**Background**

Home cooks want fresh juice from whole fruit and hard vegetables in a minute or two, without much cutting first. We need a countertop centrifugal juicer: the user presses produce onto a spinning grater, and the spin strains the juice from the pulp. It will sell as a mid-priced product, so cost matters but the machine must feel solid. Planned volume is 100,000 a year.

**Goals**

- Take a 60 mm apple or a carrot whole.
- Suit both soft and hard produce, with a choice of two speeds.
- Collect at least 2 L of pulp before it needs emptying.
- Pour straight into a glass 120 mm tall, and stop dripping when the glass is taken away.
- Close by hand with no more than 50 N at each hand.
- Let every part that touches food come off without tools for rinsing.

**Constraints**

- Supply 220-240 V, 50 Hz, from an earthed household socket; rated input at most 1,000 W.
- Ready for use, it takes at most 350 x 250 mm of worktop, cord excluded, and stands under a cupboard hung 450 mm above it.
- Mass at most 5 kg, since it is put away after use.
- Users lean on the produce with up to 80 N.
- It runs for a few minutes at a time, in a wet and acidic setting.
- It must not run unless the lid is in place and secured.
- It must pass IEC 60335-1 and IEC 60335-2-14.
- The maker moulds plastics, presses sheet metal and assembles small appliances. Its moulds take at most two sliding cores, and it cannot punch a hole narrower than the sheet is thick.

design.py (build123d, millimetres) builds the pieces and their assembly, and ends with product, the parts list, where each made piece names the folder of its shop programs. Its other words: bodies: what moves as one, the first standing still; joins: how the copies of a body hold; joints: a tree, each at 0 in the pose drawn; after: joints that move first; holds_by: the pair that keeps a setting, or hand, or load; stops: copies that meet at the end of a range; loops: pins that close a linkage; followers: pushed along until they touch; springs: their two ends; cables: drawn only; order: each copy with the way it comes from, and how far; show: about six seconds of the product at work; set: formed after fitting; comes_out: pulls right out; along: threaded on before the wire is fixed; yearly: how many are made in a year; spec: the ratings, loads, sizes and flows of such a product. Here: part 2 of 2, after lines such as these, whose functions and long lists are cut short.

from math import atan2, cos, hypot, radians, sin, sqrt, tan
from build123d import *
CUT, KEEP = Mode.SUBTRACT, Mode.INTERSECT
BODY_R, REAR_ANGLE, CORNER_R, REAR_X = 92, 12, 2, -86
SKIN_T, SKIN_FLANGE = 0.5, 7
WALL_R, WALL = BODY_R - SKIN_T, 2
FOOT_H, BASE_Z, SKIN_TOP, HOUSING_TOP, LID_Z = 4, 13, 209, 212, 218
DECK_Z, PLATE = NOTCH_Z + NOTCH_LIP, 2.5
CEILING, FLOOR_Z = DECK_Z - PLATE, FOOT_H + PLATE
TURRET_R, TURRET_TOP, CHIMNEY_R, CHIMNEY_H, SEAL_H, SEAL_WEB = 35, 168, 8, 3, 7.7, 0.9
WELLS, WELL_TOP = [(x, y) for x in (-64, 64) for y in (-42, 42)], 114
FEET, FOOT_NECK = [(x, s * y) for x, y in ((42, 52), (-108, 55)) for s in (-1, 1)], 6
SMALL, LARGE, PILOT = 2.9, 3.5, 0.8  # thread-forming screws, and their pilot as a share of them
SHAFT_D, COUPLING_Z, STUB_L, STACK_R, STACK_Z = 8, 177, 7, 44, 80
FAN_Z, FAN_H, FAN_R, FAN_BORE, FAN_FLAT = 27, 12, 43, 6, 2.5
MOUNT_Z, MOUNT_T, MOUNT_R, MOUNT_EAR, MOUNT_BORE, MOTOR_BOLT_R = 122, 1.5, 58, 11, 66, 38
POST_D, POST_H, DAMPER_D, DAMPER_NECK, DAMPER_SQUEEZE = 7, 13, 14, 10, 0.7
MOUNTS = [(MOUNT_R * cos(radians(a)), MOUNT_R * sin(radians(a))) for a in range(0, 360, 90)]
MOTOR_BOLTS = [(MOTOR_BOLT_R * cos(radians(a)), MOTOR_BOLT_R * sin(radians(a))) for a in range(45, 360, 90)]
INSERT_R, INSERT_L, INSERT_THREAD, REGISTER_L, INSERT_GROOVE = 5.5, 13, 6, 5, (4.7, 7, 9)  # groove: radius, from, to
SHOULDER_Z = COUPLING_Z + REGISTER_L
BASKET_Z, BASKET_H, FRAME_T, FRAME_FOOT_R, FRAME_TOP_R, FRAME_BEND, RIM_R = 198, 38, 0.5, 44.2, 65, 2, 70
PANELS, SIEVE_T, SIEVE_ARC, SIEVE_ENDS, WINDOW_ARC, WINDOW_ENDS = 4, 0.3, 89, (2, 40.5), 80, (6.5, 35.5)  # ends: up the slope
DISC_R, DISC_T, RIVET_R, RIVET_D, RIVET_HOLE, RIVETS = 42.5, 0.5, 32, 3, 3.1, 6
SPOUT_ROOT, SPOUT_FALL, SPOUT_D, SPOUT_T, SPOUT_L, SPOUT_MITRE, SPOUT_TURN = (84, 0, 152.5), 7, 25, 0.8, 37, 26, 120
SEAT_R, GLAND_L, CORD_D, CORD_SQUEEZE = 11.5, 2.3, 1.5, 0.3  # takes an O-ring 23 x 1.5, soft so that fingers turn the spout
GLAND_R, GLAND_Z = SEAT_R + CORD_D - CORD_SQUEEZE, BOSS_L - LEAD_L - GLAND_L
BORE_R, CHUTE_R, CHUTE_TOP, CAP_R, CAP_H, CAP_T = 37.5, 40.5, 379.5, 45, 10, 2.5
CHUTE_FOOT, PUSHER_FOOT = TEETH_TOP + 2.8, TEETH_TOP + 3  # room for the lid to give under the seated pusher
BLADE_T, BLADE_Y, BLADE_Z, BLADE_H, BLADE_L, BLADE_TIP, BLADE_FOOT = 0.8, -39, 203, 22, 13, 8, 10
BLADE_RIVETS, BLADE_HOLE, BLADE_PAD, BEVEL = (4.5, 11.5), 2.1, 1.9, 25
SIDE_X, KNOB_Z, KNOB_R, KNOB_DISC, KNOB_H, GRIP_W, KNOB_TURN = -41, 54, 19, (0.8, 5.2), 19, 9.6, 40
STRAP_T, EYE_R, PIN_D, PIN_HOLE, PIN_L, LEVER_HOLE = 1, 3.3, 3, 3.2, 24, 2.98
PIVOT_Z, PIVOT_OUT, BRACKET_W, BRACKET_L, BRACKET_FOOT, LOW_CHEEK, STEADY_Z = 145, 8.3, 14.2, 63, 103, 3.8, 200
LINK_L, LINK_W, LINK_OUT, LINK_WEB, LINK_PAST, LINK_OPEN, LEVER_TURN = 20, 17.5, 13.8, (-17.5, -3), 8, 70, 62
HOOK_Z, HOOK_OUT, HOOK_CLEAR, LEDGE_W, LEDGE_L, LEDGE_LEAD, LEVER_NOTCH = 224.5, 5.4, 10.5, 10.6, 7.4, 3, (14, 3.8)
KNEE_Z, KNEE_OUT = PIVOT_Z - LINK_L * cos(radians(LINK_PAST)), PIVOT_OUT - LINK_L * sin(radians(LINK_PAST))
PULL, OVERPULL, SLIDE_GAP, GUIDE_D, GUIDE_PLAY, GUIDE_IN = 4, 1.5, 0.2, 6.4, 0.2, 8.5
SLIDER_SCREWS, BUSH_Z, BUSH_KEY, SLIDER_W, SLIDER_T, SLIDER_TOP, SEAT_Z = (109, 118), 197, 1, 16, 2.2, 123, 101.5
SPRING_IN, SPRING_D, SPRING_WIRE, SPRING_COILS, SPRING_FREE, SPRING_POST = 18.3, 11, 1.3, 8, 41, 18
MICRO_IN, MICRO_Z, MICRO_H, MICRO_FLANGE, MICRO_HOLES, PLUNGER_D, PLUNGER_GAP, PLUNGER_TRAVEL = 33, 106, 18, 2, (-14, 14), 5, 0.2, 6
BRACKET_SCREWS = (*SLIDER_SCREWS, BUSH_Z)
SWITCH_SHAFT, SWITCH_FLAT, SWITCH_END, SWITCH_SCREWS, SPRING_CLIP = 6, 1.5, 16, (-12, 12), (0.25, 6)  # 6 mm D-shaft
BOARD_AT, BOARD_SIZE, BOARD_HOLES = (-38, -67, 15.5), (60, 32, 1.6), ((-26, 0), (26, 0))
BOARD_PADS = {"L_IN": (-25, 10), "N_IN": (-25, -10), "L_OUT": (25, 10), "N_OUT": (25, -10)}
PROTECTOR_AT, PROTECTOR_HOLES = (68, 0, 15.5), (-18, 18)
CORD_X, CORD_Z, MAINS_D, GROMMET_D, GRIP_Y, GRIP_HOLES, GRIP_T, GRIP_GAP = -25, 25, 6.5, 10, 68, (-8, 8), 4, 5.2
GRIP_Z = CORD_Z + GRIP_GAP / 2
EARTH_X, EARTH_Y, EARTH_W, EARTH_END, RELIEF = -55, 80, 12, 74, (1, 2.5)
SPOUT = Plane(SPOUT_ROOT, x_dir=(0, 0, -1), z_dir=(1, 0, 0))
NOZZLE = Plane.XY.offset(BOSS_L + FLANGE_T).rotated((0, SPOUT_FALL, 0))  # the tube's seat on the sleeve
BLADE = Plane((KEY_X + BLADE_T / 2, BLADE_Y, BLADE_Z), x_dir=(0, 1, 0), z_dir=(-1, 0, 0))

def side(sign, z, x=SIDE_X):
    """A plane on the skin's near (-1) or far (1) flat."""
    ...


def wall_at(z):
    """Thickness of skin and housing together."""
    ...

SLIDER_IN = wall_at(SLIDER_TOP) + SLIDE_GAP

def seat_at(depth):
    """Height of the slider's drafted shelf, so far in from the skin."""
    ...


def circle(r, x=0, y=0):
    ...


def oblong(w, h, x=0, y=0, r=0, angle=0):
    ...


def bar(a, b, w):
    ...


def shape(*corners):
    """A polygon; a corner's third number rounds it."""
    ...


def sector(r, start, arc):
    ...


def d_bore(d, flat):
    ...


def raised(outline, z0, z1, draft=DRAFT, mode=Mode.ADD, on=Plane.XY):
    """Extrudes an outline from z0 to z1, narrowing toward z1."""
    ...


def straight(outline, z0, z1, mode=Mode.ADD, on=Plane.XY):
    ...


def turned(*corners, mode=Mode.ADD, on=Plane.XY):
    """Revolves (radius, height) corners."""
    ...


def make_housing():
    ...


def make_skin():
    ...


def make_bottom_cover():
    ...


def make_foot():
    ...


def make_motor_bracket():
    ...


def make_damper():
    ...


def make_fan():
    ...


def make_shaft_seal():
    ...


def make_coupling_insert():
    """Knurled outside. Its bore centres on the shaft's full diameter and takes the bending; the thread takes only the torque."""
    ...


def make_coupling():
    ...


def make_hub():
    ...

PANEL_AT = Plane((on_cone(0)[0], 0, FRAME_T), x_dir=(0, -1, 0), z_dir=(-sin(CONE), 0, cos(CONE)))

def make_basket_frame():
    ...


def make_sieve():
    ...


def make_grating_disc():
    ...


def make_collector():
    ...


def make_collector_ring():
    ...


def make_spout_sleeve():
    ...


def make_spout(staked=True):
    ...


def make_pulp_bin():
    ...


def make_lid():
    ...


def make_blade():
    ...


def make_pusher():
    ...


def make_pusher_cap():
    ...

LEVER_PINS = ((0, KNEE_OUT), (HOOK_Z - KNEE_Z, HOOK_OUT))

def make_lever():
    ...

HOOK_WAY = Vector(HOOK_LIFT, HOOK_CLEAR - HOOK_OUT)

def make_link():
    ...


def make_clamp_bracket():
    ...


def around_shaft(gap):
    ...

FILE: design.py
def make_knob():
    back, face = KNOB_DISC
    with BuildPart() as p:
        turned((0, face - 0.4), (KNOB_R - 3.4, face - 0.4), (KNOB_R - 3, face), (KNOB_R - 0.2, face, 1), (KNOB_R, back), (KNOB_R - 1.8, back), (KNOB_R - 1.9, face - 2), (0, face - 2))
        raised(oblong(GRIP_W, 2 * KNOB_R) & circle(KNOB_R - 0.15), face - 1, KNOB_H, 2)
        fillet(p.faces().sort_by(Axis.Z)[-1].edges(), 1)
        raised(circle(GRIP_W / 2), face - 2, back)
        for s in (-1, 1):
            raised(oblong(GRIP_W - 3.6, 12, 0, s * 10.6, 1.5), face - 2, KNOB_H - 2, 2, CUT)
        # A drafted lead-in, then the seat of the spring clip; the shaft's end bottoms in it
        raised(around_shaft(SPRING_CLIP[0] + 0.18), back, SWITCH_END - 5, 1, CUT)
        straight(around_shaft(SPRING_CLIP[0] - 0.02), SWITCH_END - 5, SWITCH_END, CUT)
    return p.part


def guide_boss(outline, y, face):
    """A boss that runs in the wall's slot, from the face that bears inside the wall to the bracket; it takes a thread-forming screw."""
    raised(outline, -face, SLIDE_GAP)
    raised(circle(SMALL, 0, y), -face, -GUIDE_IN)
    raised(circle(SMALL * PILOT / 2 + 0.08, 0, y), SLIDE_GAP, -GUIDE_IN, mode=CUT)


def make_interlock_slider():
    low, end = SEAT_Z - PLATE, MICRO_IN + PLUNGER_D
    outline = oblong(SLIDER_W, SLIDER_TOP - low, 0, (SLIDER_TOP + low) / 2)
    with BuildPart() as p:
        # A shelf between two gussets seats the spring and presses the switch
        raised(outline - oblong(SLIDER_W - 2 * WALL, 60, 0, SEAT_Z + 30), -SLIDER_IN, -end)
        straight(shape((SLIDER_TOP, -GUIDE_IN), (SEAT_Z, -SPRING_IN - SPRING_D / 2), (seat_at(SPRING_IN + SPRING_D / 2), -SPRING_IN - SPRING_D / 2), (seat_at(end), -end), (SLIDER_TOP, -end)),
                 -SLIDER_W, SLIDER_W, CUT, Plane.YZ)
        raised(outline, -SLIDER_IN, -SLIDER_IN - SLIDER_T)
        for y in SLIDER_SCREWS:
            guide_boss(circle(GUIDE_D / 2, 0, y), y, SLIDER_IN)
    return p.part


BUSH_IN, BUSH_R = wall_at(BUSH_Z - 10) + SLIDE_GAP, 6.5


def make_guide_bush():
    with BuildPart() as p:
        raised(circle(BUSH_R), -BUSH_IN, -BUSH_IN - SLIDER_T)
        guide_boss(bar((0, -BUSH_KEY), (0, BUSH_KEY), GUIDE_D), 0, BUSH_IN)
    return p.part


def ring(outer, bore, height):
    with BuildPart() as p:
        straight(circle(outer / 2) - circle(bore / 2), 0, height)
    return p.part


def make_interlock_spring():
    return ring(SPRING_D, SPRING_D - 2 * SPRING_WIRE, CEILING - seat_at(SPRING_IN - SPRING_D / 2))


def make_cord_clamp():
    with BuildPart() as p:
        raised(oblong(2 * GRIP_HOLES[1] + 10, 10, r=2), GRIP_T, 0)
        for x in GRIP_HOLES:
            straight(circle(2, x), 0, GRIP_T, CUT)
    return p.part


def make_board():
    with BuildPart() as p:
        straight(oblong(*BOARD_SIZE[:2]), 0, BOARD_SIZE[2])
        for x, y in BOARD_HOLES:
            straight(circle(1.6, x, y), 0, BOARD_SIZE[2], CUT)
        for x, y in BOARD_PADS.values():
            straight(circle(0.8, x, y), 0, BOARD_SIZE[2], CUT)
    return p.part


# Bought parts
def tab(x, y, z0, z1):
    """A 4.8 mm terminal tab."""
    straight(oblong(4.8, 0.8, x, y), z0, z1)


TAB_Z, TAB_R, GOVERNOR = 101, 58, (16, 29, 13)
MOTOR_TABS = [(-60, -10), (-60, 0), (-60, 10), (60, 0)]  # low, high, neutral and earth as (angle, offset), all outside the shroud


def make_motor():
    with BuildPart() as p:
        straight(circle(STACK_R), STACK_Z, MOUNT_Z)
        turned((0, 162), (15, 162, 2), (15, 150), (28, 144, 4), (28, MOUNT_Z), (34, STACK_Z), (34, 64, 6), (14, 64), (14, 42, 2), (0, 42))
        # The air passes between the field coils, along the armature
        with PolarLocations(0, 2):
            straight(sector(MOUNT_BORE / 2, -50, 100) - circle(22.5), 60, 150, CUT)
        straight(shape((-42, STACK_Z), (-42, 53, 4), (42, 53, 4), (42, STACK_Z), (39, STACK_Z), (39, 56), (-39, 56), (-39, STACK_Z)), -12, 12, on=Plane.XZ)
        straight(oblong(10, 62), 55, 64)
        for angle, y in MOTOR_TABS:
            with Locations(Rot(Z=angle)):
                straight(oblong(10, 9, TAB_R - 13, y), TAB_Z - 5, TAB_Z + 5)
                straight(oblong(8, 4.8, TAB_R - 4, y), TAB_Z - 0.4, TAB_Z + 0.4)
        # The potted governor sits on the terminals, in the incoming air; it keeps the empty basket below the shaft's critical speed
        with Locations(Rot(Z=MOTOR_TABS[1][0])):
            straight(oblong(*GOVERNOR[:2], TAB_R - 10), TAB_Z + 5, TAB_Z + 5 + GOVERNOR[2])
        for x, y in MOTOR_BOLTS:
            straight(circle(2, x, y), MOUNT_Z, MOUNT_Z - 10, CUT)
        straight(circle(SHAFT_D / 2 + 0.03), 0, SHOULDER_Z, CUT)
    return p.part


def make_motor_shaft():
    with BuildPart() as p:
        r, fit = SHAFT_D / 2, SHAFT_D / 2 - 0.01
        turned((0, FAN_Z + FAN_H), (r, FAN_Z + FAN_H), (r, COUPLING_Z - 1), (fit, COUPLING_Z - 1), (fit, SHOULDER_Z - 0.3), (fit - 0.3, SHOULDER_Z), (0, SHOULDER_Z))
        straight(circle(INSERT_THREAD / 2), SHOULDER_Z, SHOULDER_Z + STUB_L)
        straight(d_bore(FAN_BORE, FAN_FLAT), FAN_Z + 0.5, FAN_Z + FAN_H)
        straight(circle(2.5), FAN_Z - 9, FAN_Z + 0.5)
        straight(oblong(6, 1), FAN_Z - 9, FAN_Z - 7.5, CUT)
    return p.part


SWITCH_FACE = -wall_at(KNOB_Z + 3)


def make_rotary_switch():
    with BuildPart() as p:
        straight(oblong(32, 28, r=3), SWITCH_FACE - 2, SWITCH_FACE - 18)
        for x in SWITCH_SCREWS:
            straight(circle(3, x), SWITCH_FACE, SWITCH_FACE - 2)
            straight(circle(1.15, x), SWITCH_FACE, SWITCH_FACE - 9, CUT)
        for x in (-9, 0, 9):
            tab(x, 8, SWITCH_FACE - 18, SWITCH_FACE - 25)
        straight(circle(SWITCH_SHAFT / 2 + 0.03), SWITCH_FACE, SWITCH_FACE - 14, CUT)
    return p.part


def make_switch_shaft():
    with BuildPart() as p:
        straight(circle(SWITCH_SHAFT / 2), SWITCH_FACE - 14, KNOB_DISC[0])
        straight(around_shaft(0), KNOB_DISC[0], SWITCH_END)
    return p.part


def make_knob_clip():
    with BuildPart() as p:
        straight(around_shaft(SPRING_CLIP[0]) - around_shaft(0), SWITCH_END - SPRING_CLIP[1], SWITCH_END)
    return p.part


MICRO_TABS, MICRO_TAB_Z, MICRO_TAB_Y = (-5, 5), 11, 13
PLUNGER_Z = seat_at(MICRO_IN - 1)


def make_microswitch():
    with BuildPart() as p:
        straight(oblong(20, 12, r=2), 0, MICRO_H)
        straight(oblong(2 * MICRO_HOLES[1] + 8, 9, r=3), 0, MICRO_FLANGE)
        for x in MICRO_HOLES:
            straight(circle(1.65, x), 0, MICRO_FLANGE, CUT)
        for x in MICRO_TABS:
            straight(oblong(4.8, 8, x, MICRO_TAB_Y - 4), MICRO_TAB_Z - 0.4, MICRO_TAB_Z + 0.4)
        straight(circle(PLUNGER_D / 2 + 0.05), 0, MICRO_H - 2, CUT)
    return p.part


def make_microswitch_button():
    with BuildPart() as p:
        turned((0, 0), (PLUNGER_D / 2, 0, 1.5), (PLUNGER_D / 2, 16), (0, 16))
    return p.part


def make_protector():
    with BuildPart() as p:
        straight(oblong(14, 26, r=2), 0, 18)
        straight(oblong(8, 44, r=3), 0, 2.5)
        for y in PROTECTOR_HOLES:
            straight(circle(1.7, 0, y), 0, 2.5, CUT)
            tab(0, y / 3, 18, 25)
    return p.part


def make_grommet():
    r, t = GROMMET_D / 2, wall_at(CORD_Z + GROMMET_D / 2)
    with BuildPart() as p:
        turned((MAINS_D / 2, 12), (4.5, 12), (r + 0.5, 2), (r + 2, 2), (r + 2, 0), (r, 0), (r, -t), (r + 1, -t), (r - 0.5, -t - 2.5), (MAINS_D / 2, -t - 2.5))
    return p.part


def make_plug():
    with BuildPart() as p:
        turned((0, 0), (5, 0), (7, 16), (18.5, 30, 3), (18.5, 52, 1), (0, 52))
        for x in (-9.5, 9.5):  # CEE 7/7 pins
            straight(circle(2.4, x), 52, 71)
    return p.part


def make_earth_lug():
    with BuildPart() as p:
        straight(circle(4) + oblong(4, 12, 0, -6) - circle(2.15), 0, 0.8)
    return p.part


def make_o_ring():
    with BuildPart() as p:
        Torus(SEAT_R + CORD_D / 2, CORD_D / 2)
    return p.part


def screw(d, length, head, height, point=0):
    """A pan head screw with a cross recess."""
    with BuildPart() as p:
        turned((0, -length), (0.1 * d if point else 0.38 * d, -length), (d / 2, (0.8 if point else 0.12) * d - length), (d / 2, 0), (head / 2, 0), (head / 2, height, height / 2), (0, height))
        for angle in (0, 90):
            straight(oblong(0.9 * d, 0.25 * d, angle=angle), height, 0.35 * height, CUT)
    return p.part

def nut(d, flats, body, height):
    """A nylon-insert nut."""
    with BuildPart() as p:
        with BuildSketch():
            RegularPolygon(flats / 2, 6, major_radius=False)
        extrude(amount=body)
        raised(circle(0.47 * flats), body, height, 15)
        straight(circle(d / 2), 0, height, CUT)
    return p.part


def rivet(d, grip):
    """A semi-tubular rivet as set: a wide flat head on z = 0, and the hollow end rolled over without swelling the shank."""
    r, end = d / 2, -grip - 0.2 * d
    with BuildPart() as p:
        turned((0, 0.25 * d), (d, 0.25 * d, 0.15 * d), (d, 0), (r, 0), (r, -grip), (0.8 * d, -grip), (0.8 * d, end, 0.15 * d), (0.7 * r, end), (0.7 * r, r - grip), (0, r - grip))
    return p.part


def pin(length):
    r = PIN_D / 2
    with BuildPart() as p:
        turned((0, 0), (r - 0.3, 0), (r, 0.3), (r, length - 0.3), (r - 0.3, length), (0, length))
    return p.part


PLUG_AT = (-90, 150, 18.5)
UP = Rot(X=180)  # a screw driven from below

if __name__ == "__main__":
    small_screw, large_screw, m4_screw = screw(SMALL, 9.5, 5.5, 2.4, True), screw(LARGE, 13, 6.6, 2.9, True), screw(4, 8, 8, 3.1)
    foot, damper, washer, lock_washer = make_foot(), make_damper(), ring(12, 4.3, 1), ring(8, 4.3, 0.5)
    lever, link, bracket, pivot_rivet, lever_pin = make_lever(), make_link(), make_clamp_bracket(), rivet(PIN_D, LINK_W), pin(PIN_L)
    disc_rivet, blade_rivet = rivet(RIVET_D, DISC_T + FRAME_T + PLATE), rivet(2, BLADE_T + BLADE_PAD)
    slider, bush, spring, wave_washer = make_interlock_slider(), make_guide_bush(), make_interlock_spring(), ring(7, 3.2, 0.5)
    sieve, microswitch, button = make_sieve(), make_microswitch(), make_microswitch_button()
    sides, pivots, knees = ([side(s, z).location for s in (-1, 1)] for z in (0, PIVOT_Z, KNEE_Z))
    switches = [Pos(SIDE_X, s * (BODY_R - MICRO_IN), MICRO_Z) * Rot(Z=90 + 90 * s) for s in (-1, 1)]
    knob_at, spout_at = side(-1, KNOB_Z).location, SPOUT.location
    assembly = Compound(children=[
        Location() * make_housing(),  # Housing-1
        Location() * make_skin(),  # Skin-1
        Location() * make_bottom_cover(),  # Bottom cover-1
        *[Pos(x, y) * foot for x, y in FEET],  # Foot
        *[Pos(x, y, WELL_TOP - PLATE) * UP * large_screw for x, y in WELLS],  # Cover screw
        Location() * make_motor(),  # Motor-1
        Location() * make_motor_shaft(),  # Motor shaft-1
        Pos(Z=MOUNT_Z) * make_motor_bracket(),  # Motor bracket-1
        *[Pos(x, y, MOUNT_Z + MOUNT_T) * lock_washer for x, y in MOTOR_BOLTS],  # Motor lock washer
        *[Pos(x, y, MOUNT_Z + MOUNT_T + 0.5) * m4_screw for x, y in MOTOR_BOLTS],  # Motor screw
        *[Pos(x, y, MOUNT_Z) * damper for x, y in MOUNTS],  # Damper
        *[Pos(x, y, CEILING - POST_H - 1) * washer for x, y in MOUNTS],  # Damper washer
        *[Pos(x, y, CEILING - POST_H - 1) * UP * large_screw for x, y in MOUNTS],  # Damper screw
        Pos(Z=FAN_Z) * make_fan(),  # Fan-1
        Pos(Z=FAN_Z) * UP * nut(5, 8, 4.7, 6.2),  # Fan nut-1
        Pos(Z=TURRET_TOP) * make_shaft_seal(),  # Shaft seal-1
        Pos(Z=COUPLING_Z) * make_coupling(),  # Coupling-1
        Pos(Z=COUPLING_Z) * UP * make_coupling_insert(),  # Coupling insert-1
        Pos(Z=BASKET_Z) * make_hub(),  # Hub-1
        Pos(Z=BASKET_Z) * make_basket_frame(),  # Basket frame-1
        *[Pos(Z=BASKET_Z) * Rot(Z=360 * k / PANELS) * PANEL_AT.location * sieve for k in range(PANELS)],  # Sieve
        Pos(Z=BASKET_Z + FRAME_T) * make_grating_disc(),  # Grating disc-1
        *[Rot(Z=360 * k / RIVETS) * Pos(RIVET_R, 0, BASKET_Z - PLATE) * UP * disc_rivet for k in range(RIVETS)],  # Disc rivet
        Location() * make_collector(),  # Collector-1
        Location() * make_collector_ring(),  # Collector ring-1
        spout_at * make_spout_sleeve(),  # Spout sleeve-1
        spout_at * Pos(Z=GLAND_Z + GLAND_L / 2) * make_o_ring(),  # O-ring-1
        spout_at * NOZZLE.location * make_spout(),  # Spout-1
        Location() * make_pulp_bin(),  # Pulp bin-1
        Location() * make_lid(),  # Lid-1
        BLADE.location * make_blade(),  # Blade-1
        *[Pos(0, BLADE_Y - BLADE_PAD, BLADE_Z + z) * Rot(X=90) * blade_rivet for z in BLADE_RIVETS],  # Blade rivet
        Location() * make_pusher(),  # Pusher-1
        Pos(Z=CHUTE_TOP) * make_pusher_cap(),  # Pusher cap-1
        *[at * bracket for at in pivots],  # Clamp bracket
        *[at * Pos(0, z, SLIDE_GAP + STRAP_T) * small_screw for at in sides for z in BRACKET_SCREWS],  # Bracket screw
        *[at * slider for at in sides],  # Interlock slider
        *[at * Pos(Y=BUSH_Z) * bush for at in sides],  # Guide bush
        *[at * Pos(s * BRACKET_W / 2, 0, PIVOT_OUT) * Rot(Y=90 * s) * wave_washer for at in pivots for s in (-1, 1)],  # Pivot washer
        *[at * Pos(Z=PIVOT_OUT) * Rot(X=LINK_PAST) * Pos(Z=-PIVOT_OUT) * link for at in pivots],  # Link
        *[at * Pos(LINK_W / 2, 0, PIVOT_OUT) * Rot(Y=90) * pivot_rivet for at in pivots],  # Pivot rivet
        *[at * lever for at in knees],  # Lever
        *[at * Pos(-0.5 - PIN_L / 2, y, z) * Rot(Y=90) * lever_pin for y, z in LEVER_PINS for at in knees],  # Lever pin
        knob_at * make_rotary_switch(),  # Rotary switch-1
        knob_at * make_switch_shaft(),  # Switch shaft-1
        *[knob_at * Pos(X=x) * small_screw for x in SWITCH_SCREWS],  # Switch screw
        knob_at * make_knob(),  # Knob-1
        knob_at * make_knob_clip(),  # Knob clip-1
        *[Pos(SIDE_X, s * (BODY_R - SPRING_IN), CEILING) * UP * spring for s in (-1, 1)],  # Interlock spring
        *[at * microswitch for at in switches],  # Microswitch
        *[at * Pos(Z=PLUNGER_Z - MICRO_Z) * button for at in switches],  # Microswitch button
        *[at * Pos(X=x) * UP * small_screw for at in switches for x in MICRO_HOLES],  # Microswitch screw
        Pos(*BOARD_AT) * make_board(),  # Board-1
        *[Pos(*BOARD_AT) * Pos(x, y, BOARD_SIZE[2]) * small_screw for x, y in BOARD_HOLES],  # Board screw
        Pos(*PROTECTOR_AT) * make_protector(),  # Overload protector-1
        *[Pos(*PROTECTOR_AT) * Pos(0, y, 2.5) * small_screw for y in PROTECTOR_HOLES],  # Protector screw
        Pos(CORD_X, GRIP_Y, GRIP_Z) * make_cord_clamp(),  # Cord clamp-1
        *[Pos(CORD_X + x, GRIP_Y, GRIP_Z + GRIP_T) * large_screw for x in GRIP_HOLES],  # Cord clamp screw
        side(1, CORD_Z, CORD_X).location * make_grommet(),  # Grommet-1
        Pos(*PLUG_AT) * Rot(X=-90) * make_plug(),  # Plug-1
        Pos(EARTH_X, EARTH_Y, BASE_Z) * UP * m4_screw,  # Earth screw-1
        Pos(EARTH_X, EARTH_Y, BASE_Z + SKIN_T) * make_earth_lug(),  # Earth lug-1
        Pos(EARTH_X, EARTH_Y, BASE_Z + SKIN_T + 0.8) * nut(4, 7, 3.2, 5),  # Earth nut-1
    ])


def copies(name, count):
    return [f"{name}-{k + 1}" for k in range(count)]


def of_side(name, k, count):
    return copies(name, k * count)[-count:]


def put(names, way=None, travel=30, **more):
    step = {"put": [names] if isinstance(names, str) else names, **more}
    return {**step, "from": list(way), "travel": travel} if way else step


def made(material, finish, **more):
    return {"material": material, "finish": finish, **more}


def wire(colour, *points, d=2):
    """A lead through points (x, y, z, heading)."""
    return {"d": d, "finish": f"{colour} plastic", "through": [["frame", list(p[:3]), list(p[3])] for p in points]}


def pad(name, way):
    return BOARD_AT[0] + BOARD_PADS[name][0], BOARD_AT[1] + BOARD_PADS[name][1], BOARD_AT[2] + BOARD_SIZE[2], way


def motor_tab(k, way):
    """The end of a motor's tab, heading outward (1) or inward (-1)."""
    angle, y = MOTOR_TABS[k]
    c, s = cos(radians(angle)), sin(radians(angle))
    return TAB_R * c - y * s, TAB_R * s + y * c, TAB_Z, (way * c, way * s, 0)


def micro_tab(sign, k, way):
    return SIDE_X + MICRO_TABS[k], sign * (BODY_R - MICRO_IN - MICRO_TAB_Y), MICRO_Z + MICRO_TAB_Z, way


CORD_END, EARTH_TAIL = (CORD_X, GRIP_Y - 8, CORD_Z), (EARTH_X, EARTH_Y - 12, BASE_Z + 1)
PROTECTOR_TABS = [(PROTECTOR_AT[0], y / 3, PROTECTOR_AT[2] + 25) for y in PROTECTOR_HOLES]
SWITCH_TABS = [(SIDE_X + x, 25 - SWITCH_FACE - BODY_R, KNOB_Z + 8) for x in (-9, 0, 9)]
CLAMPS_OPEN = {"near clamp": LINK_OPEN, "far clamp": LINK_OPEN}
TOP, BELOW, NEAR, FAR, FRONT, BACK = (0, 0, 1), (0, 0, -1), (0, -1, 0), (0, 1, 0), (1, 0, 0), (-1, 0, 0)
BLACK, SILVER, STEEL, STAINLESS = "#17181a plastic", "#c4c6ca paint", "stainless steel", "stainless steel 304"
MOTOR = "universal motor 230 V 800 W, with tacho governor, 9000 and 12000 rpm from empty to full load, anticlockwise at the drive end, with ball bearings and thermal fuse"
SWITCH = "rotary switch 1-0-2 with detents, 250 V 10 A, 6 mm D-shaft"
MICRO = "flanged plunger microswitch (appliance door switch) 250 V 16 A, normally open, with return spring, makes after 1.2 of its 6 mm"
MADE = {
    "Housing": made("ABS V0", BLACK),
    "Skin": made(STAINLESS, STEEL),
    "Bottom cover": made("ABS V0", BLACK),
    "Foot": made("rubber EPDM", "black rubber"),
    "Motor bracket": made("galvanised steel DX51D", "zinc steel"),
    "Damper": made("rubber EPDM", "black rubber"),
    "Fan": made("PA6-GF30 V0", "white plastic"),
    "Shaft seal": made("rubber NBR", "black rubber"),
    "Coupling": made("PA6-GF30", BLACK),
    "Coupling insert": made("brass C360", "brass"),
    "Hub": made("PA6-GF30", BLACK),
    "Sieve": made(STAINLESS, STEEL),
    "Basket frame": made(STAINLESS, STEEL),
    "Grating disc": made(STAINLESS, STEEL),
    "Collector": made("PP", "#22242a plastic"),
    "Collector ring": made("PP", "#22242a plastic"),
    "Spout sleeve": made("acetal (POM)", BLACK),
    "Spout": made(STAINLESS, STEEL, set=True),
    "Pulp bin": made("PP", "#45444c plastic"),
    "Lid": made("copolyester", "#77747f clear"),
    "Blade": made(STAINLESS, STEEL),
    "Pusher": made("PP", BLACK),
    "Pusher cap": made("PP", BLACK),
    "Clamp bracket": made(STAINLESS, STEEL),
    "Link": made(STAINLESS, STEEL),
    "Lever": made("ABS", SILVER),
    "Knob": made("ABS", SILVER),
    "Interlock slider": made("acetal (POM)", BLACK),
    "Guide bush": made("acetal (POM)", BLACK),
    "Interlock spring": made(STAINLESS, STEEL),
    "Cord clamp": made("PA6 V0", "white plastic"),
    "Board": made("FR4", "green plastic"),
}
BASKET = ["Hub-1", "Basket frame-1", *copies("Sieve", PANELS), "Grating disc-1", *copies("Disc rivet", RIVETS)]
SIDES = ((1, -1, "near", NEAR, BACK), (2, 1, "far", FAR, FRONT))
DOWN_SPOUT = (cos(radians(SPOUT_FALL)), 0, -sin(radians(SPOUT_FALL)))

product = {
    "name": "Centrifugal juicer",
    "yearly": 100000,
    "pieces": {
        **{name: {"folder": name.lower().replace(" ", "_"), **rest} for name, rest in MADE.items()},
        "Motor": {"bought": MOTOR, "material": "steel", "finish": "zinc steel", "grams": 1650,
                  "threads": [{"male": False, "d": 4, "pitch": 0.7, "from": [x, y, MOUNT_Z], "to": [x, y, MOUNT_Z - 10]} for x, y in MOTOR_BOLTS]},
        "Motor shaft": {"bought": MOTOR, "material": "stainless steel 420", "finish": "steel", "grams": 60,
                        "threads": [{"male": True, "d": INSERT_THREAD, "pitch": 1, "from": [0, 0, SHOULDER_Z], "to": [0, 0, SHOULDER_Z + STUB_L]},
                                    {"male": True, "d": 5, "pitch": 0.8, "from": [0, 0, FAN_Z + 0.5], "to": [0, 0, FAN_Z - 9]}]},
        "Rotary switch": {"bought": SWITCH, "material": "PA6", "finish": "black plastic", "grams": 20},
        "Switch shaft": {"bought": SWITCH, "material": "PA6", "finish": "white plastic", "grams": 1},
        "Knob clip": {"bought": "barbed knob spring clip for a 6 mm D-shaft", "material": "spring steel", "finish": "blackened steel", "grams": 0.2},  # drawn without its barbs and sprung flat
        "Microswitch": {"bought": MICRO, "material": "PBT-GF30", "finish": "black plastic", "grams": 6},
        "Microswitch button": {"bought": MICRO, "material": "acetal (POM)", "finish": "red plastic", "grams": 0.1},
        "Overload protector": {"bought": "self-holding bimetal overload cut-out 250 V 4 A", "material": "bakelite", "finish": "black plastic", "grams": 14},
        "Plug": {"bought": "mains plug CEE 7/7 with cord 3 x 0.75 mm2, 250 V 10 A", "material": "PVC", "finish": "black plastic", "grams": 90},
        "Grommet": {"bought": "cord grommet with bend relief, 6.5 mm cord, 10 mm hole", "material": "rubber", "finish": "black rubber", "grams": 1},
        "O-ring": {"bought": "ORING 23x1.5", "material": "silicone 40 Shore A"},
        "Earth lug": {"bought": "ring terminal M4 with locking teeth", "material": "brass", "finish": "brass", "grams": 0.5},
        "Damper washer": {"bought": "large washer DIN 9021 M4", "material": "steel", "finish": "zinc steel", "grams": 1},
        **{name: {"bought": f"semi-tubular rivet {size}", "material": STAINLESS, "finish": STEEL, "grams": grams, "set": True}
           for name, size, grams in (("Disc rivet", "3 x 5", 0.4), ("Blade rivet", "2 x 4", 0.12), ("Pivot rivet", "3 x 19", 1.1))},
        "Lever pin": {"bought": "pin 3 x 24 with one knurled end", "material": STAINLESS, "finish": STEEL, "grams": 1.3},  # the knurl, 3.12 across, is drawn plain
        "Bracket screw": {"bought": "TAPPING 2.9x9.5", "material": STAINLESS, "finish": STEEL},
        "Pivot washer": {"bought": "DIN137 M3", "material": "stainless spring steel 301", "finish": STEEL},
        "Fan nut": {"bought": "ISO7040 M5"},
        "Earth nut": {"bought": "ISO10511 M4"},
        "Motor lock washer": {"bought": "serrated lock washer DIN 6798 A M4", "material": "spring steel", "finish": "zinc steel", "grams": 0.2},
        **{name: {"bought": "ISO7045 M4x8"} for name in ("Motor screw", "Earth screw")},
        **{name: {"bought": "TAPPING 3.5x13"} for name in ("Cover screw", "Damper screw", "Cord clamp screw")},
        **{name: {"bought": "TAPPING 2.9x9.5"} for name in ("Switch screw", "Microswitch screw", "Board screw", "Protector screw")},
    },
    "bodies": {
        "frame": ["Housing-1"],
        "rotor": ["Motor shaft-1", "Fan-1", "Fan nut-1", "Coupling-1", "Coupling insert-1", *BASKET],
        "knob": ["Switch shaft-1", "Knob-1", "Knob clip-1"],
        "spout": ["Spout sleeve-1", "O-ring-1", "Spout-1"],
        "lid": ["Lid-1", "Blade-1", *copies("Blade rivet", 2)],
        "pusher": ["Pusher-1", "Pusher cap-1"],
        **{f"{name} bracket": [*[f"{piece}-{k}" for piece in ("Clamp bracket", "Interlock slider", "Guide bush", "Pivot rivet")], *of_side("Bracket screw", k, 3), *of_side("Pivot washer", k, 2)]
           for k, _, name, *_ in SIDES},
        **{f"{name} button": [f"Microswitch button-{k}"] for k, _, name, *_ in SIDES},
        **{f"{name} link": [f"Link-{k}"] for k, _, name, *_ in SIDES},
        **{f"{name} lever": [f"Lever-{k}", f"Lever pin-{k}", f"Lever pin-{k + 2}"] for k, _, name, *_ in SIDES},
    },
    "joins": [
        *[[foot, "Bottom cover-1", "snap"] for foot in copies("Foot", 4)],
        ["Shaft seal-1", "Housing-1", "press"], ["Grommet-1", "Housing-1", "snap"],
        ["Coupling-1", "Coupling insert-1", "overmould"], ["Hub-1", "Coupling-1", "snap"], ["Spout sleeve-1", "Collector-1", "snap"],
        *[[panel, "Basket frame-1", "weld"] for panel in copies("Sieve", PANELS)],  # resistance welded all round the lap
        ["Collector ring-1", "Collector-1", "weld"], ["Pusher cap-1", "Pusher-1", "weld"],  # ultrasonic; drawn as welded, without the ridges that melt
        ["Spout-1", "Spout sleeve-1", "stake"], ["Knob clip-1", "Knob-1", "press"], ["Knob clip-1", "Switch shaft-1", "clamp"],
        # With the lid off, bin and collector lift out and the basket pulls off its snap; they have no joints of their own
        ["Collector ring-1", "Housing-1", "rests"], ["Pulp bin-1", "Bottom cover-1", "rests"],
        *[[f"Lever pin-{k + more}", f"Lever-{k}", "press"] for k in (1, 2) for more in (0, 2)],
    ],
    "joints": [
        {"name": "drive", "type": "hinge", "on": "frame", "moves": "rotor", "at": [0, 0, SHOULDER_Z], "axis": [0, 0, 1]},
        {"name": "speed", "type": "hinge", "on": "frame", "moves": "knob", "at": [SIDE_X, -BODY_R, KNOB_Z], "axis": [0, 1, 0], "range": [-KNOB_TURN, KNOB_TURN],
         "holds_by": ["Switch shaft-1", "Rotary switch-1"]},
        {"name": "drip stop", "type": "hinge", "on": "frame", "moves": "spout", "at": list(SPOUT_ROOT), "axis": [1, 0, 0], "range": [0, SPOUT_TURN], "holds_by": ["O-ring-1", "Collector-1"]},
        *[{"name": f"{name} interlock", "type": "slide", "on": "frame", "moves": f"{name} bracket", "at": [SIDE_X, s * BODY_R, PIVOT_Z], "axis": [0, 0, -1], "range": [-OVERPULL, PULL]}
          for _, s, name, *_ in SIDES],
        # Wave washers hold a clamp open; shut, the spring holds it 2.8 mm past centre
        *[{"name": f"{name} clamp", "type": "hinge", "on": f"{name} bracket", "moves": f"{name} link", "at": [SIDE_X, s * (BODY_R + PIVOT_OUT), PIVOT_Z], "axis": [s, 0, 0], "range": [0, LINK_OPEN],
           "holds_by": [f"Pivot washer-{2 * k}", f"Link-{k}"]} for k, s, name, *_ in SIDES],
        *[{"name": f"{name} hook", "type": "hinge", "on": f"{name} link", "moves": f"{name} lever", "at": [SIDE_X, s * (BODY_R + KNEE_OUT), KNEE_Z], "axis": [-s, 0, 0], "range": [0, LEVER_TURN]}
          for _, s, name, *_ in SIDES],
        {"name": "lid", "type": "slide", "on": "frame", "moves": "lid", "at": [0, 0, LID_Z], "axis": [0, 0, 1], "range": [0, 60], "comes_out": True,
         "after": CLAMPS_OPEN, "holds_by": "hand"},
        {"name": "feed", "type": "slide", "on": "lid", "moves": "pusher", "at": [0, 0, CHUTE_TOP], "axis": [0, 0, 1], "range": [0, CHUTE_TOP - PUSHER_FOOT], "comes_out": True},
        *[{"name": f"{name} contact", "type": "slide", "on": "frame", "moves": f"{name} button", "at": [SIDE_X, s * (BODY_R - MICRO_IN), MICRO_Z], "axis": [0, 0, -1], "range": [PULL - PLUNGER_GAP - PLUNGER_TRAVEL, PULL - PLUNGER_GAP]}
          for _, s, name, *_ in SIDES],
    ],

    "loops": [{"between": [f"{name} bracket", f"{name} lever"], "type": "slot", "at": [SIDE_X, s * (BODY_R + HOOK_OUT), HOOK_Z], "axis": [1, 0, 0], "along": [0, s * HOOK_WAY.Y, HOOK_WAY.X]}
              for _, s, name, *_ in SIDES],
    "followers": [
        *[{"joint": f"{name} interlock", "between": [f"Lever pin-{k + 2}", "Lid-1"], "toward": 1} for k, _, name, *_ in SIDES],
        *[{"joint": f"{name} contact", "between": [f"Microswitch button-{k}", f"Interlock slider-{k}"], "toward": 1} for k, _, name, *_ in SIDES],
    ],
    "stops": [
        *[{"joint": "drip stop", "at": at, "between": ["Spout sleeve-1", "Collector-1"]} for at in (0, SPOUT_TURN)],
        *[{"joint": f"{name} clamp", "at": 0, "between": [f"Lever-{k}", "Skin-1"]} for k, _, name, *_ in SIDES],
        *[{"joint": f"{name} clamp", "at": LINK_OPEN, "between": [f"Lever pin-{k + 2}", f"Clamp bracket-{k}"]} for k, _, name, *_ in SIDES],
        {"joint": "lid", "at": 0, "between": ["Lid-1", "Collector ring-1"]},
        {"joint": "feed", "at": 0, "between": ["Pusher cap-1", "Lid-1"]},
        *[{"joint": f"{name} interlock", "at": at, "between": [f"Interlock slider-{k}", "Housing-1"]} for k, _, name, *_ in SIDES for at in (-OVERPULL, PULL)],
    ],
    "springs": [{"copy": f"Interlock spring-{k}", "from": ["frame", [SIDE_X, s * (BODY_R - SPRING_IN), CEILING]],
                 "to": [f"{name} bracket", [SIDE_X, s * (BODY_R - SPRING_IN), seat_at(SPRING_IN - SPRING_D / 2)]]} for k, s, name, *_ in SIDES],
    # Leads between housing and bottom cover lie in loops, long enough to be plugged while the cover's wells are out of the housing; none enters the fan's shroud
    "cables": [
        wire("black", (*PLUG_AT, NEAR), (CORD_X, BODY_R + 14, CORD_Z, NEAR), (*CORD_END, NEAR), d=MAINS_D),
        wire("brown", (*CORD_END, NEAR), (-42, 42, 30, NEAR), (-57, 12, 34, NEAR), (-49, -40, 34, NEAR), pad("L_IN", BELOW)),
        wire("blue", (*CORD_END, NEAR), (-42, 42, 35, NEAR), (-57, 12, 39, NEAR), (-49, -42, 40, NEAR), pad("N_IN", BELOW)),
        wire("green", (*CORD_END, NEAR), (-34, 52, 45, TOP), (-42, 56, 62, BACK), (-50, 58, 30, BELOW), (*EARTH_TAIL, FAR)),  # slack, so that it parts last
        wire("green", (*EARTH_TAIL, NEAR), (-46, 62, 40, TOP), (-14, 70, 58, FRONT), (34, 64, 84, TOP), motor_tab(3, -1)),
        wire("brown", pad("L_OUT", TOP), (25, -56, 40, FRONT), (60, -18, 50, FAR), (*PROTECTOR_TABS[0], BELOW)),
        wire("brown", (*PROTECTOR_TABS[1], TOP), (54, 26, 80, FAR), (42, 44, 50, BELOW), (28, 54, 18, BACK), (10, 58, 50, TOP), (-22, 52, 90, BACK), (-34, 39, 108, TOP), micro_tab(1, 1, FAR)),
        wire("brown", micro_tab(1, 0, NEAR), (-50, 30, 106, NEAR), (-55, 0, 98, NEAR), (-50, -30, 106, NEAR), micro_tab(-1, 0, NEAR)),
        wire("brown", micro_tab(-1, 1, FAR), (-36, -39, 106, BELOW), (-41, -52, 72, BELOW), (*SWITCH_TABS[1], NEAR)),
        wire("red", (*SWITCH_TABS[0], FAR), (-30, -54, 55, FRONT), (4, -68, 66, FRONT), (24, -66, 90, TOP), motor_tab(0, -1)),
        wire("white", (*SWITCH_TABS[2], FAR), (-14, -58, 64, FRONT), (14, -58, 68, FRONT), (35, -61, 90, TOP), motor_tab(1, -1)),
        wire("blue", motor_tab(2, 1), (48, -60, 84, BELOW), (38, -68, 18, BACK), (24, -75, 50, TOP), (6, -80, 82, BACK), (-12, -76, 35, BELOW), pad("N_OUT", BELOW)),
    ],
    "spec": {"volts": 230, "watts": 800, "rpm": 12000, "size": [None, None, 380],
             "loads": [{"joint": "drive", "newton_metres": 0.7}, {"on": "Grating disc-1", "newtons": 80, "way": [0, 0, -1], "at": [0, 0, BASKET_Z + 1]}],
             "flows": [{"of": "juice", "bar": 0, "in": [60, 0, 165], "out": [99, 0, 149], "bore": 8}]},
    "order": [
        put("Housing-1"),
        {"group": "skin", "steps": [put("Skin-1"), put("Earth screw-1", BELOW), put("Earth lug-1", TOP), put("Earth nut-1", TOP)]},
        put("@skin", BELOW, SKIN_TOP),
        put("Grommet-1", FAR),
        *[put([f"Microswitch-{k}", f"Microswitch button-{k}"], BELOW, 115) for k in (1, 2)], put(copies("Microswitch screw", 4), BELOW), put(copies("Interlock spring", 2), BELOW, 120),
        *[step for k, s, name, out, along in SIDES for step in (
            put(f"Interlock slider-{k}", path=[[0, -s * (SLIDER_IN + 0.5), 0], [0, 0, -115]]), put(f"Guide bush-{k}", [-v for v in out]),
            {"group": f"{name} toggle", "steps": [put(f"Clamp bracket-{k}"), put(f"Link-{k}", out), put(of_side("Pivot washer", k, 2), TOP), put(f"Pivot rivet-{k}", [-v for v in along])]},
            put(f"@{name} toggle", out), put(of_side("Bracket screw", k, 3), out))],
        put(["Rotary switch-1", "Switch shaft-1"], FAR), put(copies("Switch screw", 2), NEAR),
        {"group": "knob", "steps": [put("Knob-1"), put("Knob clip-1", FAR)]}, put("@knob", NEAR),
        {"group": "motor", "steps": [put(["Motor-1", "Motor shaft-1"]), put("Motor bracket-1", TOP, 70), put(copies("Motor lock washer", 4), TOP), put(copies("Motor screw", 4), TOP),
                                     put(copies("Damper", 4), TOP), put("Fan-1", BELOW), put("Fan nut-1", BELOW)]},
        put("@motor", BELOW, 180), put(copies("Damper washer", 4), BELOW), put(copies("Damper screw", 4), BELOW),
        {"group": "coupling", "steps": [put("Coupling-1"), put("Coupling insert-1", BELOW)]},  # it leaves the mould round its insert
        put("Shaft seal-1", TOP), put("@coupling", TOP, 40),
        {"group": "bottom", "steps": [put("Bottom cover-1"), put(copies("Foot", 4), BELOW), put("Board-1", TOP), put(copies("Board screw", 2), TOP),
                                      put("Overload protector-1", TOP), put(copies("Protector screw", 2), TOP), put("Cord clamp-1", TOP), put(copies("Cord clamp screw", 2), TOP)]},
        # The plug comes on its cord, which is threaded through the grommet and wired before the cover shuts
        put("Plug-1", TOP), put("@bottom", BELOW, 100), put(copies("Cover screw", 4), BELOW, 120),
        put("Pulp bin-1", TOP, 210),
        {"group": "collector", "steps": [put("Collector-1"), put("Collector ring-1", TOP),
                                         {"group": "spout", "steps": [put("Spout sleeve-1"), put("O-ring-1", BACK), put("Spout-1", DOWN_SPOUT)]}, put("@spout", FRONT)]},
        put("@collector", TOP, 120),
        {"group": "basket", "steps": [put("Basket frame-1"), *[put(panel, TOP, 50) for panel in copies("Sieve", PANELS)], put("Hub-1", BELOW), put("Grating disc-1", TOP, 50), put(copies("Disc rivet", RIVETS), BELOW)]},
        put("@basket", TOP, 70),
        {"group": "lid", "steps": [put("Lid-1"), put("Blade-1", BELOW), put(copies("Blade rivet", 2), NEAR, 10)]},
        put("@lid", TOP, 60),
        *[step for k, _, _, out, along in SIDES for step in (put(f"Lever-{k}", out), put([f"Lever pin-{k}", f"Lever pin-{k + 2}"], along))],
        {"group": "pusher", "steps": [put("Pusher-1"), put("Pusher cap-1", TOP)]},
        put("@pusher", TOP, 180),
    ],
    "show": [
        {"move": {"feed": 110}, "seconds": 1},
        {"move": {"speed": KNOB_TURN}, "seconds": 0.5},
        {"move": {"drive": 1800, "feed": 0}, "seconds": 2.5, "steady": True},
        {"move": {"speed": 0, "drip stop": SPOUT_TURN}, "seconds": 0.8},
        {"move": CLAMPS_OPEN, "seconds": 0.8},
        {"move": {"lid": 60}, "seconds": 0.8},
    ],
}
